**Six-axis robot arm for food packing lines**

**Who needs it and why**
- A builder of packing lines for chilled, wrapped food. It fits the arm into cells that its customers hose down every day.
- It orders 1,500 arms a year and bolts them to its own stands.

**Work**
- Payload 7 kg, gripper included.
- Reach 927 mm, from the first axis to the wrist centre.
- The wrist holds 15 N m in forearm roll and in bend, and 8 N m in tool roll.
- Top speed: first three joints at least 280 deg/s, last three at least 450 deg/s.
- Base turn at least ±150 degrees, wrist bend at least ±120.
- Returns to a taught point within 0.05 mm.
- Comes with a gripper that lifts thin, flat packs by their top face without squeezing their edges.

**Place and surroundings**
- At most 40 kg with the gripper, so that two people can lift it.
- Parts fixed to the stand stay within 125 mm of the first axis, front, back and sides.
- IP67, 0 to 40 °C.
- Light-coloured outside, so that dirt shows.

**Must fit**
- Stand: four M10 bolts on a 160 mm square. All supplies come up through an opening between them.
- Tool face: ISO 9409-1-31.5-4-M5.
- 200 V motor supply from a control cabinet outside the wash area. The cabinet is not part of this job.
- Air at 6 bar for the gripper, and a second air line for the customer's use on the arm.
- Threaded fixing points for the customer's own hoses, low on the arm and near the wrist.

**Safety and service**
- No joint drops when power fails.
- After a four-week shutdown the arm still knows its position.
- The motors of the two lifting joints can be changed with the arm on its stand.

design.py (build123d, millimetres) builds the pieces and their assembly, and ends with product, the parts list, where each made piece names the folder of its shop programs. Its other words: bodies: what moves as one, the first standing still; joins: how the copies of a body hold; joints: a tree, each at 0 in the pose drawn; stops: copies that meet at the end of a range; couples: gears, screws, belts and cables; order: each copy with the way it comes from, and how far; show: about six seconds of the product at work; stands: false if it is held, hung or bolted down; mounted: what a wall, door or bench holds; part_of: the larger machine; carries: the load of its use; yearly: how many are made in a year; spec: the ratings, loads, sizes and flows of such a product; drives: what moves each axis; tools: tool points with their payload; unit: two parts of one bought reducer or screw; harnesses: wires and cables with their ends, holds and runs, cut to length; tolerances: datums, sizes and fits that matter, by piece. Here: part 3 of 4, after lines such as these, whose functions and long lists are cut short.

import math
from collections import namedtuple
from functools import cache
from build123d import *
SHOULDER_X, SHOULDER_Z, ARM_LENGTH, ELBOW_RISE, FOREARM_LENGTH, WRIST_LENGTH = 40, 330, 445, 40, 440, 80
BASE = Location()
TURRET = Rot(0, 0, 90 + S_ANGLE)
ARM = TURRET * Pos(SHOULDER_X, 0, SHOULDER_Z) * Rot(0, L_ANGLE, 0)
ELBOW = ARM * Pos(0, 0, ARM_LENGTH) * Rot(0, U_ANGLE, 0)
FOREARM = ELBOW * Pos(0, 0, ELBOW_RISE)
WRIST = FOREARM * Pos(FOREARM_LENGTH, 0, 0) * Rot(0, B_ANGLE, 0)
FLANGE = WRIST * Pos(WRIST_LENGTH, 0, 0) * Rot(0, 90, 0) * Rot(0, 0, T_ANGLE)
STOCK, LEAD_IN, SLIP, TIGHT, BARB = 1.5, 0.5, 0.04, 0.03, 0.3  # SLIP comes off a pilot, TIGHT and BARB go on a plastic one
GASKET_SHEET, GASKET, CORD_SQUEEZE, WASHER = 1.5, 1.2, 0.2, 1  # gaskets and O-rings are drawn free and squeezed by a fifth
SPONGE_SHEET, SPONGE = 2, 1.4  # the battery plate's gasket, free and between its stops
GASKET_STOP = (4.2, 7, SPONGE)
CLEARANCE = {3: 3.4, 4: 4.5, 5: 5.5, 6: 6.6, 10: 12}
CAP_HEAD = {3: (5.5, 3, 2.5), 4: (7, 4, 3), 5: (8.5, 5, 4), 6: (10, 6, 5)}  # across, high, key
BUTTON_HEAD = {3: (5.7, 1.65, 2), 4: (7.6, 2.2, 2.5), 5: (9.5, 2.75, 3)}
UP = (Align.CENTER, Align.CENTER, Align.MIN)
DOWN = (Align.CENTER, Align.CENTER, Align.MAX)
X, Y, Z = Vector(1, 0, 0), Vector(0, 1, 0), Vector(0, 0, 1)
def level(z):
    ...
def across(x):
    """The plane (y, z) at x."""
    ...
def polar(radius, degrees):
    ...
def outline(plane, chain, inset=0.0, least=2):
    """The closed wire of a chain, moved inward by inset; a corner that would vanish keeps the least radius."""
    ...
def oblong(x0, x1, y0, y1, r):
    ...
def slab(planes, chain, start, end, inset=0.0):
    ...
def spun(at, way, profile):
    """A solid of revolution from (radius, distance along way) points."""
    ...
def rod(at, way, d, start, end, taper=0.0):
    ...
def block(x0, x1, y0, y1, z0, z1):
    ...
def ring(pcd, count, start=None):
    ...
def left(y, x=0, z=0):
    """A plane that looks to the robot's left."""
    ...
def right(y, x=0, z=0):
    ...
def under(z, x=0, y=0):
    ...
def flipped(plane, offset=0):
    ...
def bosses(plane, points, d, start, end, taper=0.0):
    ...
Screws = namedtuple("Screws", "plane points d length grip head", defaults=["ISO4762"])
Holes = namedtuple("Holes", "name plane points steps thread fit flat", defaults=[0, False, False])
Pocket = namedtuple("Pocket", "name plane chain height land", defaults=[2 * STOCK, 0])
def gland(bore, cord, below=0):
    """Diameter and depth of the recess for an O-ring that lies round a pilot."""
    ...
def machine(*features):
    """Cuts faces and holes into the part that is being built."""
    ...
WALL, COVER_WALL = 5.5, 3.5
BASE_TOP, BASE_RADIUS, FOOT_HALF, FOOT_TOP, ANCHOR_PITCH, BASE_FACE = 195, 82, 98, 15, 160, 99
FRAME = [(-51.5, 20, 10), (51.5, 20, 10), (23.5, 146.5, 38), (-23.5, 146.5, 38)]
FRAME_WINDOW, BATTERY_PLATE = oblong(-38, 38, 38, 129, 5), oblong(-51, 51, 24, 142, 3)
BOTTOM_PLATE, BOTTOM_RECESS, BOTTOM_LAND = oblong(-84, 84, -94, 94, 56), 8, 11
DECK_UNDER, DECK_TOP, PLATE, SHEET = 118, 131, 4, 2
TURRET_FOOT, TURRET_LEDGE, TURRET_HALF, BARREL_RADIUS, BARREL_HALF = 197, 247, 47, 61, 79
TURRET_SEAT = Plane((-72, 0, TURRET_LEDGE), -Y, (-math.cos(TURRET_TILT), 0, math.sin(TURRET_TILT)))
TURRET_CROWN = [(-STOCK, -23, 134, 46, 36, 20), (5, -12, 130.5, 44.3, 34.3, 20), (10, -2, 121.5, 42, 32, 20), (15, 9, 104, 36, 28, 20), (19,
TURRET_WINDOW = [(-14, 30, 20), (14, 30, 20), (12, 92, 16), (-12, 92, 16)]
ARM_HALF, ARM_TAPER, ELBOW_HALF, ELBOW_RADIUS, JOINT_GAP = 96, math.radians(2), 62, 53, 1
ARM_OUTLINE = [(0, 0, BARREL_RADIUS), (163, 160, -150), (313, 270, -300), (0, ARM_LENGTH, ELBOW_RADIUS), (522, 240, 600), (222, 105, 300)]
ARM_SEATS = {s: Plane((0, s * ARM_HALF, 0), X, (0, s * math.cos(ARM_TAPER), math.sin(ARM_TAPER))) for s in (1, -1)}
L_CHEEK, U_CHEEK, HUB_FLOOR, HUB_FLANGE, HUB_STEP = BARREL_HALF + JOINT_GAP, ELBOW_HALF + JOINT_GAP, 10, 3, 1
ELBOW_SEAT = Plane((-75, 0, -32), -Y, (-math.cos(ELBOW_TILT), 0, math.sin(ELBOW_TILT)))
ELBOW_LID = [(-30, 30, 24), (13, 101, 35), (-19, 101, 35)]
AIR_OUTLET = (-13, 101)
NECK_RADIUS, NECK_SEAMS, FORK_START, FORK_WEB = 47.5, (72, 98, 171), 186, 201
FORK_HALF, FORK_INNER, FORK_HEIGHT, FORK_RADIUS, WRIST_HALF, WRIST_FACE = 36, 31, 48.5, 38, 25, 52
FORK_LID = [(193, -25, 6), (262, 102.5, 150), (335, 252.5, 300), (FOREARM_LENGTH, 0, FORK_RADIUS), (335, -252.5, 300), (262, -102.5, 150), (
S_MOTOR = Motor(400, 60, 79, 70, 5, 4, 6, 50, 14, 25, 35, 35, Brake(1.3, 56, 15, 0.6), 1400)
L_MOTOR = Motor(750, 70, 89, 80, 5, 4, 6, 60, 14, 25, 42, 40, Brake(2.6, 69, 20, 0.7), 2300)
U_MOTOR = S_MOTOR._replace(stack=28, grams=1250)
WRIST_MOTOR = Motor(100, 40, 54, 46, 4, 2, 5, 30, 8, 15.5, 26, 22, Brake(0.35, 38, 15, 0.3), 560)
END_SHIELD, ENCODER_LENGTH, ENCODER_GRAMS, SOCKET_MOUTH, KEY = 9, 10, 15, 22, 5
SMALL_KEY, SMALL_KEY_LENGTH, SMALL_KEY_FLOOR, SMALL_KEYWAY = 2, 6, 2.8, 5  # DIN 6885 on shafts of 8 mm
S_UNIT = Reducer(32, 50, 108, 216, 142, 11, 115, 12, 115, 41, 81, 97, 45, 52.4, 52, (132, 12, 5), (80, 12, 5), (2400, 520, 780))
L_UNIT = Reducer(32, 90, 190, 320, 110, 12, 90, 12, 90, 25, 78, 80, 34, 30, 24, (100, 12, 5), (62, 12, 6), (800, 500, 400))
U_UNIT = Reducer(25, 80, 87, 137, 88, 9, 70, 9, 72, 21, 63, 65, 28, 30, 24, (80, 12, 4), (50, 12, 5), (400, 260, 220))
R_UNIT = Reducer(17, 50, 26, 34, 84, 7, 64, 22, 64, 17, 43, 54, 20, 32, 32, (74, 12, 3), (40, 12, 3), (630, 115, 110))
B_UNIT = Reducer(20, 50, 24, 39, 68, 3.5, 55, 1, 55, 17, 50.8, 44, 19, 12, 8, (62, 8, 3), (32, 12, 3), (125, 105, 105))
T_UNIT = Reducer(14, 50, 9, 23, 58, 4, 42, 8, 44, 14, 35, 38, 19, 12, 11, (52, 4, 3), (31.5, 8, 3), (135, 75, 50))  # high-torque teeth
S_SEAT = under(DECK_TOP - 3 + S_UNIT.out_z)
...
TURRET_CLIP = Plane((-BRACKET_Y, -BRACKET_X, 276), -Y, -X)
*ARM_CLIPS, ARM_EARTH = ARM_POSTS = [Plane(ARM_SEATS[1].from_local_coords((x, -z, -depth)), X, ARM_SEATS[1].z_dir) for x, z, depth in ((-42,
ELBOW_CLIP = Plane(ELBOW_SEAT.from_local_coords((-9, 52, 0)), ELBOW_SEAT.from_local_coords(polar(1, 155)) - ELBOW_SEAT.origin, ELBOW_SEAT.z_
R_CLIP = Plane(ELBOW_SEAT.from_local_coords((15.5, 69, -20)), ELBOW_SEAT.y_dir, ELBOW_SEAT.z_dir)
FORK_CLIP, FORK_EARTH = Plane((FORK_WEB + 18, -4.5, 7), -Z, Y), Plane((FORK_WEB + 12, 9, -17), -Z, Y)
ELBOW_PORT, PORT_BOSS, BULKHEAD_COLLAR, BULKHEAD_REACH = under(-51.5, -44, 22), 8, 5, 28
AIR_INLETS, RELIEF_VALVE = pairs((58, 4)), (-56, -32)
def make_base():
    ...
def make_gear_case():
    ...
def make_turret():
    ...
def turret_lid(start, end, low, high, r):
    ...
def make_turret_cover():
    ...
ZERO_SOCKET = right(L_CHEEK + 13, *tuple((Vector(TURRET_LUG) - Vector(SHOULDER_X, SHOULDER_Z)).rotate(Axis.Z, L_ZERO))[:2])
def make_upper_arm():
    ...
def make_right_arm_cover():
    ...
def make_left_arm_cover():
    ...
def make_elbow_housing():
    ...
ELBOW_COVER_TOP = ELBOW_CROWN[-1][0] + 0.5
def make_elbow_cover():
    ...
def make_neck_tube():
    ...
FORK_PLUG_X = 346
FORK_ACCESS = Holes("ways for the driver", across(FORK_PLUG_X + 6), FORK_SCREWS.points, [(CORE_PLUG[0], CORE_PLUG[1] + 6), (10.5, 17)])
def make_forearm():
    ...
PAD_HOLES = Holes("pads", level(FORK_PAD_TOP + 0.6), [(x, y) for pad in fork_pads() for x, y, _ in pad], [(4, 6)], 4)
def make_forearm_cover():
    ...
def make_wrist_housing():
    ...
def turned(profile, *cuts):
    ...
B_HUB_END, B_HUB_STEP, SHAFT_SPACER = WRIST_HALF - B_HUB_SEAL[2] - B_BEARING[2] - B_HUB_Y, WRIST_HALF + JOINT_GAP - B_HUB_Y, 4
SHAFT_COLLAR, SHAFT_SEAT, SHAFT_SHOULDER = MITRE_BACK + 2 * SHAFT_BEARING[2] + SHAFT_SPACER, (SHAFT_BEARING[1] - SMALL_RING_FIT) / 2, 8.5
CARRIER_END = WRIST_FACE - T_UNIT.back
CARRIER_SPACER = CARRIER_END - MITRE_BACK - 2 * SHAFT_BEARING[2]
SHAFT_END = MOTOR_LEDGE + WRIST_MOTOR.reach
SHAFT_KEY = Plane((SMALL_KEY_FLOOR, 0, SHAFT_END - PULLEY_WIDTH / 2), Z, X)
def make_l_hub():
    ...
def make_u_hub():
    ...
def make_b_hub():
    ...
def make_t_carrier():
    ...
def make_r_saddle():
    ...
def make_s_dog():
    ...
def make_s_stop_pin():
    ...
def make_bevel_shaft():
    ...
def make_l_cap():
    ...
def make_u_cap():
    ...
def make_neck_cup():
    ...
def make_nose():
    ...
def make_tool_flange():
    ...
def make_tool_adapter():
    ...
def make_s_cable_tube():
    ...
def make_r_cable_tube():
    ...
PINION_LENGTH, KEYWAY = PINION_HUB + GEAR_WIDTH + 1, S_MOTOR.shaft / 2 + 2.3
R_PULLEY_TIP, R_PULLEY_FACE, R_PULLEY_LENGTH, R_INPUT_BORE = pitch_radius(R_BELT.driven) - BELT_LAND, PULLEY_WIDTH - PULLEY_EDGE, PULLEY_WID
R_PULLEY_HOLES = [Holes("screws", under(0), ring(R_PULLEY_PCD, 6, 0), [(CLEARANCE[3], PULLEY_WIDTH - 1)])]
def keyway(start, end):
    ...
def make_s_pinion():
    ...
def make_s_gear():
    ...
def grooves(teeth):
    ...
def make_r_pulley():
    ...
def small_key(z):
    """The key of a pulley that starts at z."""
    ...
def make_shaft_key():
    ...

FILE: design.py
def make_pulley(size):
    tip = pitch_radius(size.teeth) - BELT_LAND
    with BuildPart() as pulley:
        Cylinder(tip, PULLEY_WIDTH, align=UP)
        extrude(grooves(size.teeth), amount=PULLEY_WIDTH, mode=Mode.SUBTRACT)
        for z in (0, PULLEY_WIDTH - PULLEY_EDGE)[:size.flanges]:
            with Locations((0, 0, z)):
                Cylinder(tip + PULLEY_RIM, PULLEY_EDGE, align=UP)
        Hole(WRIST_MOTOR.shaft / 2)
        add(block(0, SMALL_KEYWAY, -SMALL_KEY / 2, SMALL_KEY / 2, 0, PULLEY_WIDTH), mode=Mode.SUBTRACT)
        for angle in PULLEY_SCREWS:
            add(rod((0, 0, PULLEY_WIDTH / 2), (*polar(1, angle), 0), SET_SCREW[0], 3, 20), mode=Mode.SUBTRACT)
    return pulley.part


def make_belt(belt):
    r1, r2, lean = pitch_radius(belt.driver), pitch_radius(belt.driven), belt.lean
    run, wrap = belt.centres * math.cos(lean), r2 * (math.pi - 2 * lean)

    def point(s, height):
        for x, r, angle, length, straight in ((0, r1, math.pi / 2 - lean, run, 1), (belt.centres, r2, math.pi / 2 - lean, wrap, 0), (belt.centres, r2, lean - math.pi / 2, run, 1), (0, r1, lean - math.pi / 2, math.inf, 0)):
            if s < length:
                angle -= (1 - straight) * s / r
                return x + (r + height) * math.cos(angle) + straight * s * math.sin(angle), (r + height) * math.sin(angle) - straight * s * math.cos(angle)
            s -= length

    inside = [point((k + 0.5) * BELT_PITCH + along, -BELT_LAND - depth) for k in range(belt.teeth) for along, depth in ((-0.98, 0), (-0.5, 1.05), (0.5, 1.05), (0.98, 0))]
    with BuildPart() as loop:
        extrude(Face(outline(Plane.XY, [(0, 0, r1), (belt.centres, 0, r2)], -0.8), [Wire.make_polygon(inside)]), amount=BELT_WIDTH, dir=Z)
    return loop.part


def make_mitre_gear():
    pitch, slant = GEAR_MODULE * MITRE_TEETH / 2, math.sqrt(0.5)
    toe = pitch - MITRE_FACE * slant
    flank = [(-1.25, 0.98), (-0.5, 0.84), (0, 0.7), (0.5, 0.5), (1, 0.24)]  # height over the pitch cone, half thickness
    teeth = [polar(pitch * (pitch + h * slant) / (pitch - h * slant), 360 * k / MITRE_TEETH + s * math.degrees(t / (pitch + h * slant))) for k in range(MITRE_TEETH) for s in (-1, 1) for h, t in flank[::-s]]
    with BuildPart() as gear:
        loft([Face(Wire.make_polygon([(x * z / pitch, y * z / pitch, z) for x, y in teeth])) for z in (toe, pitch - 0.4)], ruled=True)
        add(spun((0, 0, 0), Z, [(0, pitch - 0.4), (7.4, pitch - 0.4), (MITRE_HUB / 2, pitch + 1), (MITRE_HUB / 2, MITRE_BACK - 1), (5.2, MITRE_BACK - 1), (5.2, MITRE_BACK), (0, MITRE_BACK)]))
        Hole(SHAFT_BEARING[0] / 2)
        add(rod((0, 0, MITRE_PIN_Z), X, MITRE_PIN, -MITRE_HUB, MITRE_HUB), mode=Mode.SUBTRACT)
    return gear.part


# ---------------------------------------------------------------- sheet pieces
def plate(chain, thick, holes, window=None):
    """holes: (diameter, points)."""
    with BuildPart() as sheet:
        with BuildSketch():
            add(Face(outline(Plane.XY, chain)))
            if window:
                add(Face(outline(Plane.XY, window)), mode=Mode.SUBTRACT)
            for d, points in holes:
                with Locations(*points):
                    Circle(d / 2, mode=Mode.SUBTRACT)
        extrude(amount=thick)
    return sheet.part


def gasket(edge, window, screws, thick=GASKET_SHEET, hole=None):
    with BuildPart() as sheet:
        with BuildSketch():
            add(edge)
            add(window, mode=Mode.SUBTRACT)
            with Locations(*screws.points):
                Circle(5.4)
                Circle((hole or CLEARANCE[screws.d]) / 2, mode=Mode.SUBTRACT)
        extrude(amount=thick)
    return sheet.part


def area(chain, inset=0.0):
    return Face(outline(Plane.XY, chain, inset))


def rim_gasket(chain, width, screws):
    return gasket(area(chain, 0.3), area(chain, width), screws)


FRAME_THREADS = [(4, BATTERY_SCREWS.points)]
BOTTOM_THREADS = [(4, CONNECTOR_SCREWS.points + BRACKET_SCREWS.points + EARTH_SCREW.points), (10, [*AIR_INLETS, RELIEF_VALVE])]
MOTOR_THREADS, R_MOTOR_THREADS = ([(4, ring(WRIST_MOTOR.pcd, 2, 45 + turn))] for turn in (0, R_MOTOR_TURN))


def make_base_frame():
    return plate(FRAME, PLATE, [(CLEARANCE[4], FRAME_SCREWS.points), *FRAME_THREADS], FRAME_WINDOW)


def make_battery_plate():
    return plate(BATTERY_PLATE, SHEET, [(CLEARANCE[4], BATTERY_SCREWS.points), (CLEARANCE[3], [(-x, BOARD_Z + y) for x, y in BOARD_HOLES])])

def make_bottom_plate():
    return plate(BOTTOM_PLATE, PLATE, [(CLEARANCE[4], BOTTOM_SCREWS.points), *BOTTOM_THREADS], [(x, CONNECTOR_Y + y, r) for x, y, r in CONNECTOR_WINDOW])


def sliding_plate(chain, holes, slots, travel):
    with BuildPart() as sheet:
        add(plate(chain, PLATE, [(WRIST_MOTOR.pilot + 0.3, [(0, 0)]), *holes]))
        with BuildSketch():
            with Locations(*slots):
                SlotCenterToCenter(travel, CLEARANCE[4])
        extrude(amount=PLATE, mode=Mode.SUBTRACT)
    return sheet.part


def make_wrist_motor_plate():
    return sliding_plate(oblong(-22, 22, -35.5, 35.5, 5), MOTOR_THREADS, B_PLATE_SCREWS.points, 3)


def make_r_motor_plate():
    x, y = R_BELT.centres - R_POSTS[0][0], R_POSTS[0][1]
    lobe = R_PLATE_EDGE - y
    chain = [(-15.5, -12, 4), (-4, 4 - R_PLATE_EDGE, 4), (x - 1.2, -y, lobe), (R_BELT.centres, 0, -16), (x - 1.2, y, lobe), (-16.5, 16.5, 4)]
    return sliding_plate(chain, [*R_MOTOR_THREADS, (4.2, [(x, y)])], [(x - 1.5, -y)], 5)


BRACKET_EYE = (0, 0, BASE_CLIP.origin.Z - FLOOR.origin.Z)


def make_cable_bracket():
    with BuildPart() as bracket:
        with BuildSketch(Plane.XZ) as section:
            Polygon((-BRACKET_FOOT, 0), (0, 0), (0, BRACKET_HEIGHT), (-SHEET, BRACKET_HEIGHT), (-SHEET, SHEET), (-BRACKET_FOOT, SHEET), align=None)
            fillet(section.vertices().sort_by_distance((-SHEET, SHEET))[0], SHEET)
            fillet(section.vertices().sort_by_distance((0, 0))[0], 2 * SHEET)
        extrude(amount=BRACKET_WIDTH / 2, both=True)
        add([rod(BRACKET_EYE, X, CLEARANCE[4], -SHEET, 0), *bosses(Plane.XY, BRACKET_HOLES, CLEARANCE[BRACKET_SCREWS.d], 0, SHEET)], mode=Mode.SUBTRACT)
    return bracket.part


def make_tool_plate():
    with BuildPart() as sheet:
        with BuildSketch():
            add(area([(0, 0, TOOL_D / 2), (TOOL_EAR, 0, SPACER_D / 2 + 0.5), (0, 0, TOOL_D / 2), (-TOOL_EAR, 0, SPACER_D / 2 + 0.5)]))
            Circle(GRIPPER_PILOT / 2 + 0.15, mode=Mode.SUBTRACT)
            with Locations(*TOOL_SCREWS.points, *SPACER_SCREWS.points):
                Circle(CLEARANCE[5] / 2, mode=Mode.SUBTRACT)
        extrude(amount=SHEET)
    return sheet.part


def make_frame_gasket():
    return rim_gasket(FRAME, 11, FRAME_SCREWS)


def make_battery_gasket():
    return gasket(area(BATTERY_PLATE, 0.3), area(BATTERY_PLATE, 11), BATTERY_SCREWS, SPONGE_SHEET, GASKET_STOP[1] + 0.2)


def make_connector_gasket():
    return plate(CONNECTOR_FLANGE, GASKET_SHEET, [(CLEARANCE[4], CONNECTOR_HOLES)], CONNECTOR_WINDOW)


def make_bottom_gasket():
    return rim_gasket(BOTTOM_PLATE, 9, BOTTOM_SCREWS)


def make_turret_gasket():
    edge = area(turret_lid(*TURRET_CROWN[0][1:]), 1.2) & area(oblong(-60, 60, 1, 150, 1))
    return gasket(edge, area(TURRET_WINDOW, -2), TURRET_COVER_SCREWS)


def make_arm_gasket():
    return rim_gasket(ARM_OUTLINE, WALL, ARM_COVER_SCREWS[-1])


def make_elbow_gasket():
    return rim_gasket(ELBOW_LID, WALL, ELBOW_COVER_SCREWS)


def make_forearm_gasket():
    return rim_gasket(FORK_LID, 3.6, FORK_COVER_SCREWS[1])


def make_battery_board():
    return plate(oblong(-BOARD_SIZE[0] / 2, BOARD_SIZE[0] / 2, -BOARD_SIZE[1] / 2, BOARD_SIZE[1] / 2, 2), BOARD_THICK, [(3.2, BOARD_HOLES), (2.64, HOLDER_PEGS)])


# ---------------------------------------------------------------- bought units
def motor_section(motor, start, end, notched=True):
    with BuildPart() as section:
        with BuildSketch(level(start)):
            Rectangle(motor.square, motor.square)
            Circle(motor.corner / 2, mode=Mode.INTERSECT)
            with PolarLocations(motor.pcd / 2 + 5 * notched, 4, 45):
                SlotCenterToCenter(10, CAP_HEAD[motor.screw][0] + 1.5, mode=Mode.SUBTRACT) if notched else Circle(CLEARANCE[motor.screw] / 2, mode=Mode.SUBTRACT)
            Circle(motor.shaft / 2 + 0.05, mode=Mode.SUBTRACT)
        extrude(amount=end - start)
    return section.part


def stator_end(motor):
    return -motor.stack - 2 * END_SHIELD


def brake_end(motor):
    return stator_end(motor) - motor.brake.length


def motor_sockets(motor):
    """The middles of the mouths of the power and the encoder socket."""
    return [(-motor.square / 2 - 3.7, y, -SOCKET_MOUTH) for y in (6, -6)]


def pilot_slip(drive_part):
    return GEAR_SLIP if drive_part in (S_MOTOR, S_UNIT) else SLIP


def make_stator(motor):
    """The mounting face is z = 0 and the shaft looks up."""
    pilot = (motor.pilot - pilot_slip(motor)) / 2
    with BuildPart() as case:
        add([motor_section(motor, -motor.flange, 0, False), motor_section(motor, stator_end(motor), -motor.flange)])
        add(turned([(motor.shaft / 2 + 0.05, 0), (pilot, 0), (pilot, 2.5, 0.3), (motor.shaft / 2 + 0.05, 2.5)]))
        add(rod((0, 0, 0), Z, motor.rotor + 1, stator_end(motor) + END_SHIELD - 0.2, 0.2 - END_SHIELD), mode=Mode.SUBTRACT)
        add(slab(level, oblong(-motor.square / 2 - 8, -motor.square / 2 + 2, -11.8, 11.8, 1.2), -SOCKET_MOUTH, -motor.flange - 4))
        with Locations(*motor_sockets(motor)):
            Box(7.2, 10.2, 6.2, align=UP, mode=Mode.SUBTRACT)
    return case.part


def make_brake(motor):
    hole, r, start, end = motor.shaft / 2 + 0.05, motor.brake.d / 2, stator_end(motor), brake_end(motor)
    with BuildPart() as brake:
        add(turned([(hole, end), (r, end), (r, start), (hole, start)]))
        fillet(brake.edges().group_by(Axis.Z)[0].sort_by(SortBy.RADIUS)[-1], 3)
        add(rod((0, 0, start), Z, motor.brake.d - 6, -5.2, -2.8), mode=Mode.SUBTRACT)
    return brake.part


def make_encoder(motor):
    r, top = 15, brake_end(motor)
    return turned([(0, top - ENCODER_LENGTH), (r, top - ENCODER_LENGTH, 3), (r, top), (r - 2, top), (r - 2, top - 5), (0, top - 5)])


def make_rotor(motor):
    end = brake_end(motor) - 3
    with BuildPart() as rotor:
        add(turned([(0, end), (motor.shaft / 2, end), (motor.shaft / 2, motor.reach, LEAD_IN), (0, motor.reach)]))
        add(rod((0, 0, -END_SHIELD), Z, motor.rotor, -motor.stack, 0))  # magnets
        add(rod((0, 0, stator_end(motor)), Z, motor.brake.d - 7, -5, -3))  # brake disc
        add(rod((0, 0, end), Z, 24, 0, 1))  # code disc
        if motor is WRIST_MOTOR:
            add(small_key(PULLEY_Z))
        else:
            add(block(0, KEYWAY - 0.3, -KEY / 2, KEY / 2, 8, motor.reach - 1))
            add(rod((0, 0, motor.reach), Z, 5, -12, 0), mode=Mode.SUBTRACT)
    return rotor.part


def unit_levels(unit):
    """Where a reducer's cup starts, where its output ring starts, and where its rollers run."""
    floor = unit.out_z - 2 * unit.out_ring[2] - 2
    return {R_UNIT: 5.5, B_UNIT: 1.5}.get(unit, 2.5) - unit.back, floor, (floor + unit.front) / 2


def make_reducer_case(unit):
    (mouth, floor, race), r = unit_levels(unit), unit.out_d / 2 + 0.1
    rear, body, hole = (unit.rear - SLIP) / 2, (unit.body - SLIP) / 2, {B_UNIT: INPUT_BEARING[1] / 2, T_UNIT: SHAFT_SHOULDER}.get(unit, unit.shaft / 2 + 0.05)
    lip, top, ceiling = B_INPUT_Z, B_INPUT_Z + INPUT_BEARING[2], floor + math.copysign(0.1, unit.cup - unit.out_d)
    boss = [(B_BOSS_D / 2, mouth - 0.3), (B_BOSS_D / 2, top), (hole, top), (hole, lip), (hole - 1, lip), (hole - 1, -unit.back)] if unit is B_UNIT else [(hole, mouth - 0.3), (hole, -unit.back)]
    profile = [*boss, (rear, -unit.back, LEAD_IN), (rear, 0), (unit.od / 2, 0), (unit.od / 2, unit.flange, 0.3), (body, unit.flange), (body, unit.front, LEAD_IN), (r, unit.front),
               (r, race + 1), (r + 1, race), (r, race - 1), (r, ceiling), (unit.cup / 2 + 0.1, ceiling), (unit.cup / 2 + 0.1, mouth - 0.3)]
    cuts = [Holes("flange", level(unit.flange), ring(*unit.case_ring[:2], 0 if unit in (U_UNIT, B_UNIT) else None), [(CLEARANCE[unit.case_ring[2]], unit.flange + 0.01)])]
    if unit is R_UNIT:
        cuts += [*SADDLE_THREADS, Holes("seal", under(-unit.back), [(0, 0)], [R_INPUT_SEAL[1:]])]
    return turned(profile, *cuts)


SADDLE_THREADS = [Holes("saddle", under(-R_UNIT.back), screws.points, [(screws.d, 10)]) for screws in (SADDLE_SCREWS, R_PLATE_SCREWS)]


def make_flexspline(unit):
    (mouth, floor, race), r = unit_levels(unit), (unit.out_d - pilot_slip(unit)) / 2
    diaphragm = [(r - 2, floor), (r - 1, floor - 0.8), (unit.cup / 2 - 0.8, floor - 0.8)] if unit is B_UNIT else [(unit.cup / 2 - 0.8, floor)]
    profile = [(unit.cup / 2 - 0.8, mouth), (unit.cup / 2, mouth), (unit.cup / 2, floor), (r, floor), (r, race - 1), (r + 1, race), (r, race + 1), (r, unit.out_z, LEAD_IN), (unit.bore / 2, unit.out_z, 0.3), (unit.bore / 2, floor), *diaphragm]
    seats = {B_UNIT: [Holes("input bearing", under(floor), [(0, 0)], [INPUT_BEARING[1:]])], T_UNIT: [Pocket("slot for a drive pin", level(unit.out_z - SLOT_DEPTH), slot, SLOT_DEPTH) for slot in DRIVE_SLOTS]}
    return turned(profile, Holes("output", level(unit.out_z), ring(*unit.out_ring[:2]), [(unit.out_ring[2], unit.out_z - floor - 0.5)]), *seats.get(unit, []))


def make_wave_generator(unit):
    (mouth, floor, _), hub = unit_levels(unit), unit.shaft / 2
    cam = min(mouth + unit.cup / 7, floor - 0.3)
    motor_end = {L_UNIT: L_MOTOR.reach - L_UNIT.back - L_WALL, U_UNIT: U_MOTOR.reach - U_UNIT.back - U_WALL}.get(unit)
    start = {R_UNIT: -R_INPUT, B_UNIT: -B_SEAT.origin.Y - SHAFT_END}.get(unit, -unit.back)
    end = S_INPUT if unit is S_UNIT else motor_end + 3 if motor_end else cam
    with BuildPart() as wave:
        add([rod((0, 0, 0), Z, 2 * hub - pilot_slip(unit), start, end), rod((0, 0, 0), Z, unit.cup - 1.8, mouth, cam)])
        if motor_end:
            add([rod((0, 0, 0), Z, L_MOTOR.shaft, start, motor_end), keyway(start, motor_end)], mode=Mode.SUBTRACT)
            Hole(CLEARANCE[5] / 2)
        elif unit in INPUT_THREADS:
            if unit is R_UNIT:
                add(rod((0, 0, 0), Z, R_OUTPUT_SEAL[0] - SLIP, cam, unit.out_z - LEAD_IN))
            Hole((S_TUBE[0] + 4 if unit is S_UNIT else R_INPUT_BORE) / 2)
            machine(INPUT_THREADS[unit])
        elif unit is T_UNIT:
            add(rod((0, 0, -WRIST_FACE), Z, SHAFT_BEARING[0], 9, CARRIER_END + 1))
            add(rod((0, 0, MITRE_PIN_Z - WRIST_FACE), X, MITRE_PIN, -5, 5), mode=Mode.SUBTRACT)
        else:  # the cam is dished over the outer bearing
            shoulder = B_INPUT_Z + INPUT_BEARING[2]
            add(rod((0, 0, 0), Z, B_BOSS_D + 1, mouth, shoulder + 0.4), mode=Mode.SUBTRACT)
            add([rod((0, 0, 0), Z, INPUT_BEARING[0], start, floor + INPUT_BEARING[2]), rod((0, 0, 0), Z, INPUT_BEARING[0] + 2, shoulder, floor), small_key(start)])
    return wave.part


S_INPUT = S_SEAT.origin.Z - GEAR_SCREWS.plane.origin.Z
INPUT_THREADS = {S_UNIT: Holes("gear", level(S_INPUT), GEAR_SCREWS.points, [(4, 10)]), R_UNIT: Holes("pulley", under(-R_INPUT), R_PULLEY_HOLES[0].points, [(3, 6)])}


def make_bearing_ring(bearing, outer):
    bore, outside, width = bearing
    r, edge, race = bore / 2 + 0.16 * (outside - bore) + 0.05 * outer, (outside if outer else bore) / 2, (outside - bore) / 25
    return turned([(r, 0), (edge, 0, 0.3), (edge, width, 0.3), (r, width), (r, width / 2 + race), (r + race, width / 2), (r, width / 2 - race)])


def make_lip_seal(seal, stretch=0.0):
    r, outside, width = seal[0] / 2 + stretch, seal[1] / 2, seal[2]
    return turned([(r + 0.6, 0), (r + 1.3, 0), (r + 1.3, width - 1.2), (outside - 1, width - 1.2), (outside - 1, 0), (outside, 0, 0.3), (outside, width), (r + 0.6, width), (r, 1.8)])


def make_wear_sleeve(axis):
    """It hangs from the shoulder that it is pressed against."""
    bore, length = WEAR_SLEEVES[axis]
    return turned([(bore / 2, -length), (bore / 2 + WEAR_WALL, -length, 0.2), (bore / 2 + WEAR_WALL, 0), (bore / 2, 0)])


# ---------------------------------------------------------------- bought small parts
@cache
def make_screw(head, d, length):
    wide, high, key = (CAP_HEAD if head == "ISO4762" else BUTTON_HEAD)[d]
    crown = [(wide / 2, high, d / 10)] if head == "ISO4762" else [(wide / 2, 0.15 * high), (0.45 * wide, 0.4 * high), (0.35 * wide, 0.75 * high), (0.21 * wide, high)]
    with BuildPart() as screw:
        add(turned([(0, -length), (d / 2, -length, 0.12 * d), (d / 2, 0), (wide / 2, 0), *crown, (0, high)]))
        with BuildSketch(level(high)):
            RegularPolygon(key / 2, 6, major_radius=False)
        extrude(amount=-0.55 * high, mode=Mode.SUBTRACT)
    return screw.part


def make_set_screw(d, length):
    with BuildPart() as screw:
        add(turned([(0, -length), (d / 2, -length, 0.12 * d), (d / 2, 0), (0, 0)]))
        with BuildSketch():
            RegularPolygon(d / 4, 6, major_radius=False)
        extrude(amount=-d / 2, mode=Mode.SUBTRACT)
    return screw.part


def make_hexagon(flats, high, d, stud=0, hole=0):
    """A bolt, nut or standoff."""
    with BuildPart() as piece:
        with BuildSketch():
            RegularPolygon(flats / 2, 6, major_radius=False)
        extrude(amount=high)
        add(turned([(0, 0), (0.48 * flats, 0), (0.6 * flats, 0.07 * flats), (0.6 * flats, high - 0.07 * flats), (0.48 * flats, high), (0, high)]), mode=Mode.INTERSECT)
        if stud:
            Cylinder(d / 2, stud, align=DOWN)
        if hole:
            add(rod((0, 0, high), Z, d, -hole, 0), mode=Mode.SUBTRACT)
    return piece.part


def make_sleeve(bore, outside, length):
    with BuildPart() as piece:
        Cylinder(outside / 2, length, align=UP)
        Hole(bore / 2)
    return piece.part


def make_dowel(d, length):
    return turned([(0, 0), (d / 2, 0, 0.4), (d / 2, length, 0.4), (0, length)])


def make_buffer(seat_d, outside, length):
    return make_sleeve(seat_d - RUBBER_FIT, outside, length)


def make_core_plug():
    d, high = CORE_PLUG[0] + RUBBER_FIT, CORE_PLUG[1]
    return turned([(0, -1), (d / 2 - 1, -1), (d / 2 - 1, -high), (d / 2, -high, 0.3), (d / 2, 0), (0, 0)])


def make_o_ring(bore, cord):
    with BuildPart() as o_ring:
        Torus((bore + cord) / 2, cord / 2)
    return o_ring.part


def clip_centre(d):
    return d / 2 + 7, 0, d / 2 + 1.5


CLIP_TAB = 1.6


def make_clip(d):
    with BuildPart() as clip:
        add([block(-4.5, clip_centre(d)[0], -4.5, 4.5, 0, CLIP_TAB), rod(clip_centre(d), Y, d + 2.9, -5, 5)])
        add(rod(clip_centre(d), Y, d, -6, 6), mode=Mode.SUBTRACT)
        Hole(CLEARANCE[4] / 2)
    return clip.part


def make_air_elbow(thread=5, rise=FITTING_RISE):
    """The thread points down and the tube leaves along +x."""
    with BuildPart() as fitting:
        add(make_hexagon(thread + 3, 2.5, thread, 3.5 if thread == 5 else 5))
        Cylinder(4.2, rise + 4.5, align=UP)
        add(spun((0, 0, rise), X, [(0, 0), (3.6, 0), (3.6, 6), (4.3, 7), (4.3, 15), (3, 15), (3, 17), (4, 17), (4, FITTING_REACH), (0, FITTING_REACH)]))
        add([rod((0, 0, rise), X, 4, 6, FITTING_REACH), rod((0, 0, rise), X, 2, 0, 7), rod((0, 0, 0), Z, thread / 2, -5, rise + 1.5)], mode=Mode.SUBTRACT)
    return fitting.part


def make_air_bulkhead():
    """It is screwed in from outside; the tube enters its lower end."""
    with BuildPart() as fitting:
        add(make_hexagon(14, BULKHEAD_COLLAR, 10, PORT_BOSS))
        Cylinder(4.3, BULKHEAD_REACH, align=DOWN)
        add([rod((0, 0, 0), Z, 5, 0, BULKHEAD_COLLAR), rod((0, 0, -BULKHEAD_REACH), Z, 4, 0, 13)], mode=Mode.SUBTRACT)
        Hole(1.25)
    return fitting.part


def make_relief_valve():
    with BuildPart() as valve:
        add(make_hexagon(14, 16, 10, 5))
        add([rod((0, 0, 0), Z, 6, -5, 6), rod((0, 0, 0), Z, 6, 8, 16)], mode=Mode.SUBTRACT)
    return valve.part


def make_blanking_plug():
    return turned([(0, -12), (2, -12, 0.4), (2, 8), (3.8, 9), (3.8, 11), (3, 11.5), (3, 19, LEAD_IN), (0, 19)])


def make_base_connector():
    with BuildPart() as connector:
        add(plate(CONNECTOR_FLANGE, PLATE, [(CLEARANCE[4], CONNECTOR_HOLES)]))
        Box(*CONNECTOR_SIZE, align=UP)
        Cylinder(2.5, 10, align=UP, mode=Mode.SUBTRACT)  # thread for the plug's jack screw
        for x, columns, rows, pitch in INSERTS.values():
            with Locations((x, 0, 0)):
                Box(36, 26, 12, align=UP, mode=Mode.SUBTRACT)
            with Locations((x, 0, 4)), GridLocations(pitch, pitch, columns, rows):
                Cylinder(pitch / 5, 8, align=UP)
    return connector.part


def make_gripper():
    profile = [(2, 6), (5, 6), (5, -SHEET), (GRIPPER_PILOT / 2, -SHEET, 0.3), (GRIPPER_PILOT / 2, 0), (19, 0, 0.3), (19, 23), (28.5, 23, LEAD_IN), (28.5, 30, LEAD_IN), (12, 30), (10, 28.5), (2, 28.5)]
    return turned(profile, Holes("screws", under(0), GRIPPER_SCREWS.points, [(5, 8)]))


# ---------------------------------------------------------------- places
def on(link, plane, z=0.0, turn=0.0, x=0.0):
    return link * Location(plane) * Pos(x, 0, z) * Rot(0, 0, turn)


def spot(place, *point):
    return [round(v, 3) for v in (place * Pos(*point)).position]


def way(place, *direction):
    return [round(v, 6) for v in ((place * Pos(*direction)).position - place.position).normalized()]


def radial(place, z, radius):
    return place * Pos(radius, 0, z) * Rot(0, 90, 0)


LINKS = {"base": BASE, "turret": TURRET, "upper arm": ARM, "elbow": ELBOW, "forearm": FOREARM, "wrist": WRIST, "flange": FLANGE}
UNITS = {"S": S_UNIT, "L": L_UNIT, "U": U_UNIT, "R": R_UNIT, "B": B_UNIT, "T": T_UNIT}
UNIT_AT = {"S": on(TURRET, S_SEAT), "L": on(TURRET, L_SEAT), "U": on(ELBOW, U_SEAT), "R": on(ELBOW, R_SEAT), "B": on(FOREARM, B_SEAT), "T": on(WRIST, T_SEAT)}
OUTPUT_AT = {"S": on(BASE, S_SEAT), "L": on(ARM, L_OUT_SCREWS.plane, -L_UNIT.out_z), "U": on(ARM, U_OUT_SCREWS.plane, -U_UNIT.out_z), "R": UNIT_AT["R"], "B": on(WRIST, B_OUT_SCREWS.plane, -B_UNIT.out_z), "T": FLANGE * Pos(0, 0, WRIST_FACE - WRIST_LENGTH)}
MOTOR_AT = {"S": on(BASE, S_MOUNT), "L": on(TURRET, L_MOUNT), "U": on(ELBOW, U_MOUNT), "R": on(ELBOW, R_MOUNT, turn=R_MOTOR_TURN), "B": on(FOREARM, B_MOUNT), "T": on(FOREARM, T_MOUNT)}
BELTS = {"R": (ELBOW, R_MOUNT, R_BELT), "B": (FOREARM, B_MOUNT, B_BELT), "T": (FOREARM, T_MOUNT, T_BELT)}
DRIVER_AT = {axis: on(link, mount, PULLEY_Z, belt.turns[0]) for axis, (link, mount, belt) in BELTS.items()}
DRIVEN_AT = {axis: on(link, mount, PULLEY_Z, belt.turns[1], belt.centres) for axis, (link, mount, belt) in BELTS.items()}
BELT_AT = {axis: on(link, mount, PULLEY_Z + (PULLEY_WIDTH - BELT_WIDTH) / 2) for axis, (link, mount, _) in BELTS.items()}
S_ROTOR_AT = on(BASE, S_MOUNT, turn=180 / PINION_TEETH)
PINION_AT = S_ROTOR_AT * Pos(0, 0, GEAR_Z - 0.5 - PINION_HUB - S_MOUNT.origin.Z)
SHAFT_AT = on(FOREARM, left(0, FOREARM_LENGTH), turn=T_BELT.turns[1])
MITRE_AT = on(WRIST, across(0), turn=MITRE_TURN)
L_BEARING_AT = on(TURRET, left(BARREL_HALF, SHOULDER_X, SHOULDER_Z), -L_HUB_SEAL[2] - L_BEARING[2])
U_BEARING_AT = on(ELBOW, left(ELBOW_HALF), -U_HUB_SEAL[2] - U_BEARING[2])
B_BEARING_AT = on(WRIST, left(WRIST_HALF), -B_HUB_SEAL[2] - B_BEARING[2])
SHAFT_BEARINGS_AT = [place * Pos(0, 0, z) for place, end in ((SHAFT_AT, SHAFT_COLLAR), (MITRE_AT, CARRIER_END)) for z in (MITRE_BACK, end - SHAFT_BEARING[2])]
INPUT_BEARINGS_AT = [UNIT_AT["B"] * Pos(0, 0, z) for z in (B_INPUT_Z, unit_levels(B_UNIT)[1])]
DOG_AT = on(TURRET, S_SEAT, S_UNIT.flange)
POST_AT, U_POST_AT = [on(ARM, post) for post in STOP_POSTS], on(ARM, U_STOP)
PULLEY_AT = {"Open pulley-1": DRIVER_AT["R"], "Small pulley-1": DRIVER_AT["B"], "Medium pulley-1": DRIVER_AT["T"], "Large pulley-1": DRIVEN_AT["B"], "Plain pulley-1": DRIVEN_AT["T"]}
CASE_AT = Pos(0, 0, DECK_UNDER - CASE_HEIGHT)
CORE_PLUG_AT = [on(ARM, ZERO_SOCKET), *[on(FOREARM, across(FORK_PLUG_X)) * Pos(*point) for point in FORK_ACCESS.points], *[on(ELBOW, BELT_PORTS) * Pos(*point) for point in (JACK_PORT, GAUGE_PORT)]]
CLIPS = [("base", BASE_CLIP), ("turret", TURRET_CLIP), *[("upper arm", clip) for clip in ARM_CLIPS], ("elbow", ELBOW_CLIP), ("elbow", R_CLIP), ("forearm", FORK_CLIP)]
CLIP_AT = [on(LINKS[link], plane) for link, plane in CLIPS]
CLIP_COPIES = {f"{name}-{k + 1}": d for name, d, count in (("Cable clip", CLIP_D, 5), ("Small cable clip", SMALL_CLIP_D, 2)) for k in range(count)}
OUTLET = on(ELBOW, ELBOW_SEAT, GASKET + ELBOW_COVER_TOP) * Pos(*AIR_OUTLET)
INSIDE = Pos(0, 0, -PORT_BOSS) * Rot(180, 0, 0)
AIR_ELBOW_AT = [OUTLET * Rot(0, 0, -35), OUTLET * INSIDE, on(ELBOW, ELBOW_PORT, BULKHEAD_COLLAR, 14)]
AIR_INLET_AT = [on(Pos(x, y), FLOOR, turn=90) for x, y in AIR_INLETS]
GRIPPER_ELBOW_AT = on(FLANGE, under(GRIPPER_Z - SHEET), turn=145)
CAP_AT = [on(ARM, L_OUT_SCREWS.plane, L_WEB), on(ARM, U_OUT_SCREWS.plane, U_WEB)]
PAD_PLUG_AT = [on(FOREARM, screws.plane, GASKET) * Location(PAD_HOLES.plane) * Pos(x, y) for screws in FORK_COVER_SCREWS.values() for x, y in PAD_HOLES.points]

# Each set of screws with the link that it is drawn in and, if it turns inside that link, its body.
FASTENINGS = {
    "frame": (FRAME_SCREWS, "base"), "battery plate": (BATTERY_SCREWS, "base"), "board": (POST_SCREWS, "base"), "bottom": (BOTTOM_SCREWS, "base"), "connector": (CONNECTOR_SCREWS, "base"), "bracket": (BRACKET_SCREWS, "base"), "earth": (EARTH_SCREW, "base"),
    **{f"{link} earth": (EARTH_SCREW._replace(plane=plane, points=[(0, 0)], length=6), link) for link, plane in (("upper arm", ARM_EARTH), ("forearm", FORK_EARTH))},
    "S case": (S_CASE_SCREWS, "turret"), "dog": (DOG_SCREWS, "turret"), "S output": (S_OUT_SCREWS, "base"), "S gear": (GEAR_SCREWS, "base", "S input"), "gear case": (GEAR_CASE_SCREWS, "base"), "S motor": (S_MOTOR_SCREWS, "base"),
    "L case": (L_CASE_SCREWS, "turret"), "L output": (L_OUT_SCREWS, "upper arm"), "L motor": (L_MOTOR_SCREWS, "turret"), "L wave": (L_WAVE_SCREW, "turret", "L rotor"), "L hub": (L_HUB_SCREWS, "upper arm"),
    "U case": (U_CASE_SCREWS, "elbow"), "U output": (U_OUT_SCREWS, "upper arm"), "U motor": (U_MOTOR_SCREWS, "elbow"), "U wave": (U_WAVE_SCREW, "elbow", "U rotor"), "U hub": (U_HUB_SCREWS, "upper arm"),
    "R case": (R_CASE_SCREWS, "elbow"), "R output": (R_OUT_SCREWS, "forearm"), "R motor": (R_MOTOR_SCREWS, "elbow"), "R pulley": (R_PULLEY_SCREWS, "elbow", "R input"), "R plate": (R_PLATE_SCREWS, "elbow"), "saddle": (SADDLE_SCREWS, "elbow"),
    "neck": (FORK_SCREWS, "forearm"), "B case": (B_CASE_SCREWS, "forearm"), "B output": (B_OUT_SCREWS, "wrist"), "B motor": (B_MOTOR_SCREWS, "forearm"), "B plate": (B_PLATE_SCREWS, "forearm"), "B hub": (B_HUB_SCREWS, "forearm"),
    "T motor": (T_MOTOR_SCREWS, "forearm"), "T plate": (T_PLATE_SCREWS, "forearm"), "nose": (NOSE_SCREWS, "wrist"), "grease": (GREASE_SCREW, "wrist"), "drain": (DRAIN_SCREW, "wrist"), "flange": (FLANGE_SCREWS, "flange"), "tool": (TOOL_SCREWS, "flange"),
    "spacers": (SPACER_SCREWS, "flange"), "carrier": (CARRIER_SCREWS, "flange"), "gripper": (GRIPPER_SCREWS, "flange"),
    "turret cover": (TURRET_COVER_SCREWS, "turret"), "left arm cover": (ARM_COVER_SCREWS[1], "upper arm"), "right arm cover": (ARM_COVER_SCREWS[-1], "upper arm"), "elbow cover": (ELBOW_COVER_SCREWS, "elbow"),
    "left forearm cover": (FORK_COVER_SCREWS[1], "forearm"), "right forearm cover": (FORK_COVER_SCREWS[-1], "forearm"),
    **{f"clip {k + 1}": (Screws(plane, [(0, 0)], 4, 8, CLIP_TAB), link) for k, (link, plane) in enumerate(CLIPS)},
}
# Screws that water can reach are of stainless steel A4-80, the others of class 12.9. All go in with thread locker, which also seals their threads.
EXPOSED = {"frame", "battery plate", "board", "bottom", "connector", "bracket", "earth", "nose", "grease", "drain", "flange", "tool", "spacers", "carrier", "gripper", *[group for group in FASTENINGS if group.endswith("cover")]}
Screw = namedtuple("Screw", "piece copy group body place size")
SCREWS = []
for group, (screws, link, *rotor) in FASTENINGS.items():
    piece = f"{'Button' if screws.head == 'ISO7380' else 'Stainless cap' if group in EXPOSED else 'Cap'} screw M{screws.d}x{screws.length}"
    for point in screws.points:
        number = sum(s.piece == piece for s in SCREWS) + 1
        SCREWS.append(Screw(piece, f"{piece}-{number}", group, (rotor or [link])[0], on(LINKS[link], screws.plane, screws.grip) * Pos(*point), (screws.head, screws.d, screws.length)))


def placed(piece):
    return [s.place * make_screw(*s.size) for s in SCREWS if s.piece == piece]


def washers(d, *groups):
    return [s.place * Pos(0, 0, -WASHER) * make_sleeve(d + 0.1, d + 3, WASHER) for s in SCREWS if s.group in groups]


def sunk(link, plane, cord):
    """The place of an O-ring under a face."""
    return on(link, plane, -gland(*cord)[1] / 2)


if __name__ == "__main__":
    arm_gasket, forearm_gasket, forearm_cover, motor_plate, tool_plate = make_arm_gasket(), make_forearm_gasket(), make_forearm_cover(), make_wrist_motor_plate(), make_tool_plate()
    stator, brake, encoder, rotor = (make(WRIST_MOTOR) for make in (make_stator, make_brake, make_encoder, make_rotor))
    small_pulley, medium_pulley, large_pulley, plain_pulley, open_pulley = map(make_pulley, PULLEYS.values())
    mitre_gear, set_screw, pad_plug, grease_plug = make_mitre_gear(), make_set_screw(*SET_SCREW), make_set_screw(4, 4), make_set_screw(10, 8)
    neck_o_ring, b_o_ring = make_o_ring(*NECK_CORD), make_o_ring(*B_CORD)
    clip, air_elbow, air_inlet = make_clip(CLIP_D), make_air_elbow(), make_air_elbow(10)
    assembly = Compound(children=[
        BASE * make_base(),  # Base-1
        *[Pos(x, y, FOOT_TOP) * make_sleeve(*ANCHOR_WASHER) for x, y in ANCHORS.points],  # Anchor washer
        *[Pos(x, y, ANCHORS.grip) * make_hexagon(16, 6.4, ANCHORS.d, ANCHORS.grip) for x, y in ANCHORS.points],  # Anchor bolt
        on(BASE, BACK) * make_frame_gasket(),  # Frame gasket-1
        on(BASE, BACK, GASKET) * make_base_frame(),  # Base frame-1
        on(BASE, FRAME_FACE) * make_battery_gasket(),  # Battery gasket-1
        *[on(BASE, FRAME_FACE) * Pos(x, y) * make_sleeve(*GASKET_STOP) for x, y in BATTERY_SCREWS.points],  # Gasket stop
        on(BASE, FRAME_FACE, SPONGE) * make_battery_plate(),  # Battery plate-1
        *washers(4, "battery plate", "grease", "drain"),  # Sealing washer M4
        *washers(3, "board"),  # Sealing washer M3
        *[on(BASE, BOARD, -BOARD_POST) * Pos(x, y) * make_sleeve(3.2, 6, BOARD_POST) for x, y in BOARD_HOLES],  # Board spacer
        on(BASE, BOARD) * make_battery_board(),  # Battery board-1
        *[on(BASE, BOARD, BOARD_THICK) * Pos(x, y) * make_hexagon(5.5, 2.4, 3, hole=2.4) for x, y in BOARD_HOLES],  # Board nut
        on(BASE, FLOOR) * make_bottom_gasket(),  # Bottom gasket-1
        on(BASE, FLOOR, -PLATE) * make_bottom_plate(),  # Bottom plate-1
        on(Pos(0, CONNECTOR_Y), FLOOR) * make_connector_gasket(),  # Connector gasket-1
        on(Pos(0, CONNECTOR_Y), FLOOR, GASKET) * make_base_connector(),  # Base connector-1
        *[place * air_inlet for place in AIR_INLET_AT],  # Air inlet
        on(Pos(*RELIEF_VALVE), FLOOR) * make_relief_valve(),  # Relief valve-1
        on(Pos(BRACKET_X, BRACKET_Y), FLOOR, turn=90) * make_cable_bracket(),  # Cable bracket-1
        on(BASE, flipped(BASE_CLIP, -SHEET)) * make_hexagon(7, 3.2, 4, hole=3.2),  # Clip nut-1
        CASE_AT * make_gear_case(),  # Gear case-1
        *[Pos(x, y, DECK_UNDER - 10) * make_dowel(*CASE_DOWEL) for x, y in CASE_DOWELS],  # Case dowel
        *[on(CASE_AT, CASE_PORTS.plane) * Pos(x, y) * make_set_screw(6, 6) for x, y in CASE_PORTS.points],  # Case plug
        Pos(0, 0, DECK_UNDER - CASE_HEIGHT + CASE_FLOOR) * make_s_cable_tube(),  # S cable tube-1
        PINION_AT * make_s_pinion(),  # S pinion-1
        radial(PINION_AT * Rot(0, 0, 180), PINION_HUB / 2, S_MOTOR.shaft / 2 + 5) * make_set_screw(4, 5),  # Pinion set screw-1
        Pos(0, 0, GEAR_Z) * make_s_gear(),  # S gear-1
        TURRET * make_turret(),  # Turret-1
        Pos(0, 0, TURRET_FOOT) * make_wear_sleeve("S"),  # S wear sleeve-1
        DOG_AT * make_s_dog(),  # S dog-1
        on(BASE, flipped(STOP_PIN_SEAT)) * make_s_stop_pin(),  # S stop pin-1
        on(TURRET, TURRET_SEAT) * make_turret_gasket(),  # Turret gasket-1
        on(TURRET, TURRET_SEAT, GASKET) * make_turret_cover(),  # Turret cover-1
        ARM * make_upper_arm(),  # Upper arm-1
        on(ARM, L_HUB_SCREWS.plane) * make_l_hub(),  # L hub-1
        on(ARM, U_HUB_SCREWS.plane) * make_u_hub(),  # U hub-1
        on(ARM, L_HUB_SCREWS.plane, -HUB_FLOOR) * make_wear_sleeve("L"),  # L wear sleeve-1
        on(ARM, U_HUB_SCREWS.plane, -HUB_FLOOR) * make_wear_sleeve("U"),  # U wear sleeve-1
        *[place * make_dowel(*POST) for place in POST_AT],  # Stop post
        *[place * Pos(0, 0, POST_LUG + 1) * make_buffer(*POST_BUFFER) for place in POST_AT],  # Post buffer
        U_POST_AT * make_dowel(*U_POST),  # U stop post-1
        U_POST_AT * make_buffer(*U_BUFFER),  # U post buffer-1
        *[place * make_core_plug() for place in CORE_PLUG_AT],  # Sealing cap
        CAP_AT[0] * make_l_cap(),  # L cap-1
        CAP_AT[1] * make_u_cap(),  # U cap-1
        *[place * Pos(0, 0, CAP_FLANGE) * grease_plug for place in CAP_AT],  # Grease plug
        *[on(ARM, plane) * arm_gasket for plane in (flipped(ARM_SEATS[1], GASKET_SHEET), ARM_SEATS[-1])],  # Arm gasket
        on(ARM, ARM_SEATS[1], GASKET) * make_left_arm_cover(),  # Left arm cover-1
        on(ARM, ARM_SEATS[-1], GASKET) * make_right_arm_cover(),  # Right arm cover-1
        ELBOW * make_elbow_housing(),  # Elbow housing-1
        on(ELBOW, ELBOW_SEAT) * make_elbow_gasket(),  # Elbow gasket-1
        on(ELBOW, ELBOW_SEAT, GASKET) * make_elbow_cover(),  # Elbow cover-1
        on(ELBOW, SADDLE_SCREWS.plane) * make_r_saddle(),  # R saddle-1
        on(ELBOW, R_MOUNT) * make_r_motor_plate(),  # R motor plate-1
        on(ELBOW, right(R_PLATE_EDGE + JACK_SCREW[1], *JACK_PORT)) * make_set_screw(*JACK_SCREW),  # Jack screw-1
        DRIVEN_AT["R"] * make_r_pulley(),  # R pulley-1
        on(FOREARM, across(NECK_SEAMS[0])) * make_neck_cup(),  # Neck cup-1
        on(FOREARM, flipped(R_OUT_SCREWS.plane)) * make_r_cable_tube(),  # R cable tube-1
        FOREARM * make_neck_tube(),  # Neck tube-1
        FOREARM * make_forearm(),  # Forearm-1
        *[on(FOREARM, screws.plane) * forearm_gasket for screws in FORK_COVER_SCREWS.values()],  # Forearm gasket
        *[on(FOREARM, screws.plane, GASKET) * forearm_cover for screws in FORK_COVER_SCREWS.values()],  # Forearm cover
        *[place * pad_plug for place in PAD_PLUG_AT],  # Pad plug
        *[MOTOR_AT[axis] * motor_plate for axis in "BT"],  # Wrist motor plate
        DRIVER_AT["B"] * small_pulley,  # Small pulley-1
        DRIVEN_AT["T"] * plain_pulley,  # Plain pulley-1
        DRIVER_AT["T"] * medium_pulley,  # Medium pulley-1
        DRIVER_AT["R"] * open_pulley,  # Open pulley-1
        DRIVEN_AT["B"] * large_pulley,  # Large pulley-1
        *[radial(place * Rot(0, 0, angle), PULLEY_WIDTH / 2, tip + SET_SCREW[1]) * set_screw for place in PULLEY_AT.values() for angle, tip in PULLEY_SCREWS.items()],  # Set screw
        *[radial(place, MITRE_PIN_Z, -MITRE_HUB / 2) * make_sleeve(MITRE_PIN - 1, MITRE_PIN, MITRE_HUB) for place in (SHAFT_AT, MITRE_AT)],  # Spring pin
        on(SHAFT_AT, SHAFT_KEY) * make_shaft_key(),  # Shaft key-1
        BELT_AT["R"] * make_belt(R_BELT),  # R belt-1
        BELT_AT["B"] * make_belt(B_BELT),  # B belt-1
        BELT_AT["T"] * make_belt(T_BELT),  # T belt-1
        on(FOREARM, B_HUB_SCREWS.plane) * make_b_hub(),  # B hub-1
        on(FOREARM, B_HUB_SCREWS.plane, B_HUB_STEP) * make_wear_sleeve("B"),  # B wear sleeve-1
        SHAFT_BEARINGS_AT[0] * Pos(0, 0, SHAFT_BEARING[2]) * make_sleeve(2 * SHAFT_SHOULDER, SHAFT_BEARING[1] - 0.1, SHAFT_SPACER),  # Bearing spacer-1
        SHAFT_BEARINGS_AT[2] * Pos(0, 0, SHAFT_BEARING[2]) * make_sleeve(2 * SHAFT_SHOULDER, SHAFT_BEARING[1] - 0.1, CARRIER_SPACER),  # Carrier spacer-1
        MITRE_AT * make_t_carrier(),  # T carrier-1
        SHAFT_AT * make_bevel_shaft(),  # Bevel shaft-1
        *[place * mitre_gear for place in (SHAFT_AT, MITRE_AT)],  # Mitre gear
        WRIST * make_wrist_housing(),  # Wrist housing-1
        on(WRIST, T_SEAT, T_UNIT.flange) * make_nose(),  # Nose-1
        FLANGE * make_tool_flange(),  # Tool flange-1
        FLANGE * Pos(FLANGE_PCD / 2, 0, ADAPTER_THICK - 12.5) * make_dowel(FLANGE_PIN, 12),  # Tool dowel-1
        *[FLANGE * Pos(x, y, DRIVE_PIN_SEAT[1] - FLANGE_THICK - DRIVE_PIN[1]) * make_dowel(*DRIVE_PIN) for x, y in DRIVE_PINS],  # Drive pin
        FLANGE * make_tool_adapter(),  # Tool adapter-1
        *[FLANGE * Pos(0, 0, z) * tool_plate for z in (ADAPTER_THICK, GRIPPER_Z - SHEET)],  # Tool plate
        *[FLANGE * Pos(x, y, SPACER_Z) * make_sleeve(SPACER_SCREWS.d, SPACER_D, SPACER_LENGTH) for x, y in SPACER_SCREWS.points],  # Tool spacer
        FLANGE * Pos(0, 0, GRIPPER_Z) * make_gripper(),  # Gripper-1
        GRIPPER_ELBOW_AT * make_air_elbow(10, GRIPPER_ELBOW_RISE),  # Gripper elbow-1
        *[place * air_elbow for place in AIR_ELBOW_AT],  # Air elbow
        on(ELBOW, ELBOW_PORT) * make_air_bulkhead(),  # Air bulkhead-1
        radial(AIR_ELBOW_AT[0], FITTING_RISE, FITTING_REACH) * make_blanking_plug(),  # Blanking plug-1
        *[place * clip for place in CLIP_AT[:5]],  # Cable clip
        *[place * make_clip(SMALL_CLIP_D) for place in CLIP_AT[5:]],  # Small cable clip
        MOTOR_AT["S"] * make_stator(S_MOTOR),  # S motor stator-1
        MOTOR_AT["S"] * make_brake(S_MOTOR),  # S motor brake-1
        MOTOR_AT["S"] * make_encoder(S_MOTOR),  # S motor encoder-1
        S_ROTOR_AT * make_rotor(S_MOTOR),  # S motor rotor-1
        MOTOR_AT["L"] * make_stator(L_MOTOR),  # L motor stator-1
        MOTOR_AT["L"] * make_brake(L_MOTOR),  # L motor brake-1
        MOTOR_AT["L"] * make_encoder(L_MOTOR),  # L motor encoder-1
        MOTOR_AT["L"] * make_rotor(L_MOTOR),  # L motor rotor-1
        MOTOR_AT["U"] * make_stator(U_MOTOR),  # U motor stator-1
        MOTOR_AT["U"] * make_brake(U_MOTOR),  # U motor brake-1
        MOTOR_AT["U"] * make_encoder(U_MOTOR),  # U motor encoder-1
        MOTOR_AT["U"] * make_rotor(U_MOTOR),  # U motor rotor-1
        UNIT_AT["S"] * make_reducer_case(S_UNIT),  # S reducer case-1
        OUTPUT_AT["S"] * make_flexspline(S_UNIT),  # S flexspline-1
        OUTPUT_AT["S"] * make_wave_generator(S_UNIT),  # S wave generator-1
        UNIT_AT["L"] * make_reducer_case(L_UNIT),  # L reducer case-1
        OUTPUT_AT["L"] * make_flexspline(L_UNIT),  # L flexspline-1
        UNIT_AT["L"] * make_wave_generator(L_UNIT),  # L wave generator-1
        UNIT_AT["U"] * make_reducer_case(U_UNIT),  # U reducer case-1
        OUTPUT_AT["U"] * make_flexspline(U_UNIT),  # U flexspline-1
        UNIT_AT["U"] * make_wave_generator(U_UNIT),  # U wave generator-1
        UNIT_AT["R"] * make_reducer_case(R_UNIT),  # R reducer case-1
        OUTPUT_AT["R"] * make_flexspline(R_UNIT),  # R flexspline-1
        UNIT_AT["R"] * Rot(0, 0, R_BELT.turns[1]) * make_wave_generator(R_UNIT),  # R wave generator-1
        on(ELBOW, flipped(R_SEAT, R_INPUT_SEAL[2] - R_UNIT.back)) * make_lip_seal(R_INPUT_SEAL),  # R input seal-1
        on(ELBOW, R_SEAT, R_UNIT.out_z - LEAD_IN - R_OUTPUT_SEAL[2]) * make_lip_seal(R_OUTPUT_SEAL),  # R output seal-1
        UNIT_AT["B"] * make_reducer_case(B_UNIT),  # B reducer case-1
        OUTPUT_AT["B"] * make_flexspline(B_UNIT),  # B flexspline-1
        UNIT_AT["B"] * Rot(0, 0, -B_BELT.turns[1]) * make_wave_generator(B_UNIT),  # B wave generator-1
        UNIT_AT["T"] * make_reducer_case(T_UNIT),  # T reducer case-1
        OUTPUT_AT["T"] * make_flexspline(T_UNIT),  # T flexspline-1
        UNIT_AT["T"] * Rot(0, 0, MITRE_TURN) * make_wave_generator(T_UNIT),  # T wave generator-1
        L_BEARING_AT * make_bearing_ring(L_BEARING, True),  # L bearing outer-1
        L_BEARING_AT * make_bearing_ring(L_BEARING, False),  # L bearing inner-1
        U_BEARING_AT * make_bearing_ring(U_BEARING, True),  # U bearing outer-1
        U_BEARING_AT * make_bearing_ring(U_BEARING, False),  # U bearing inner-1
        B_BEARING_AT * make_bearing_ring(B_BEARING, True),  # B bearing outer-1
        B_BEARING_AT * make_bearing_ring(B_BEARING, False),  # B bearing inner-1
        *[place * make_bearing_ring(INPUT_BEARING, True) for place in INPUT_BEARINGS_AT],  # Input bearing outer
        *[place * make_bearing_ring(INPUT_BEARING, False) for place in INPUT_BEARINGS_AT],  # Input bearing inner
        *[MOTOR_AT[axis] * stator for axis in BELTS],  # Wrist motor stator
        *[MOTOR_AT[axis] * brake for axis in BELTS],  # Wrist motor brake
        *[MOTOR_AT[axis] * encoder for axis in BELTS],  # Wrist motor encoder
        *[DRIVER_AT[axis] * Pos(0, 0, -PULLEY_Z) * rotor for axis in BELTS],  # Wrist motor rotor
        *[place * make_bearing_ring(SHAFT_BEARING, True) for place in SHAFT_BEARINGS_AT],  # Shaft bearing outer
        *[place * make_bearing_ring(SHAFT_BEARING, False) for place in SHAFT_BEARINGS_AT],  # Shaft bearing inner
        Pos(0, 0, BASE_TOP - S_SEAL[2]) * make_lip_seal(S_SEAL, WEAR_WALL),  # S seal-1
        on(TURRET, L_SEAT, L_UNIT.out_z - JOINT_GAP - L_SEAL[2]) * make_lip_seal(L_SEAL),  # L seal-1

        L_BEARING_AT * Pos(0, 0, L_BEARING[2]) * make_lip_seal(L_HUB_SEAL, WEAR_WALL),  # L hub seal-1
        on(ELBOW, right(ELBOW_HALF), -U_SEAL[2]) * make_lip_seal(U_SEAL),  # U seal-1
        U_BEARING_AT * Pos(0, 0, U_BEARING[2]) * make_lip_seal(U_HUB_SEAL, WEAR_WALL),  # U hub seal-1
        on(FOREARM, flipped(across(NECK_SEAMS[0] + LEAD_IN)), -R_SEAL[2]) * make_lip_seal(R_SEAL),  # R seal-1
        on(WRIST, right(WRIST_HALF), -B_SEAL[2]) * make_lip_seal(B_SEAL),  # B seal-1
        B_BEARING_AT * Pos(0, 0, B_BEARING[2]) * make_lip_seal(B_HUB_SEAL, WEAR_WALL),  # B hub seal-1
        on(WRIST, T_SEAT, T_UNIT.front) * make_lip_seal(T_SEAL),  # T seal-1
        sunk(ARM, L_HUB_SCREWS.plane, L_CORD) * make_o_ring(*L_CORD),  # L O-ring-1
        sunk(ARM, U_HUB_SCREWS.plane, U_CORD) * make_o_ring(*U_CORD),  # U O-ring-1
        *[sunk(FOREARM, screws.plane, B_CORD) * b_o_ring for screws in (B_CASE_SCREWS, B_HUB_SCREWS)],  # B O-ring
        sunk(ELBOW, R_SEAT, R_CORD) * make_o_ring(*R_CORD),  # R O-ring-1
        *[sunk(FOREARM, plane, NECK_CORD) * neck_o_ring for plane in (flipped(across(NECK_SEAMS[1])), across(NECK_SEAMS[2]))],  # Neck O-ring
        sunk(WRIST, T_SEAT, T_CORD) * make_o_ring(*T_CORD),  # T O-ring-1
        sunk(WRIST, flipped(T_SEAT, T_UNIT.flange), NOSE_CORD) * make_o_ring(*NOSE_CORD),  # Nose O-ring-1
        sunk(FLANGE, under(-FLANGE_THICK), FLANGE_CORD) * make_o_ring(*FLANGE_CORD),  # Flange O-ring-1
        *placed("Cap screw M3x8"),  # Cap screw M3x8
        *placed("Cap screw M3x10"),  # Cap screw M3x10
        *placed("Stainless cap screw M3x12"),  # Stainless cap screw M3x12
        *placed("Cap screw M3x12"),  # Cap screw M3x12
        *placed("Cap screw M3x20"),  # Cap screw M3x20
        *placed("Stainless cap screw M3x25"),  # Stainless cap screw M3x25
        *placed("Stainless cap screw M4x5"),  # Stainless cap screw M4x5
        *placed("Cap screw M4x6"),  # Cap screw M4x6
        *placed("Stainless cap screw M4x6"),  # Stainless cap screw M4x6
        *placed("Cap screw M4x8"),  # Cap screw M4x8
        *placed("Cap screw M4x10"),  # Cap screw M4x10
        *placed("Stainless cap screw M4x10"),  # Stainless cap screw M4x10
        *placed("Stainless cap screw M4x12"),  # Stainless cap screw M4x12
        *placed("Cap screw M4x16"),  # Cap screw M4x16
        *placed("Cap screw M4x25"),  # Cap screw M4x25
        *placed("Stainless cap screw M5x8"),  # Stainless cap screw M5x8
        *placed("Cap screw M5x12"),  # Cap screw M5x12
        *placed("Cap screw M5x20"),  # Cap screw M5x20
        *placed("Cap screw M5x25"),  # Cap screw M5x25
        *placed("Cap screw M5x40"),  # Cap screw M5x40
        *placed("Cap screw M6x25"),  # Cap screw M6x25
        *placed("Button screw M3x14"),  # Button screw M3x14
        *placed("Button screw M4x10"),  # Button screw M4x10
        *placed("Button screw M5x8"),  # Button screw M5x8
        *placed("Button screw M5x12"),  # Button screw M5x12
    ])
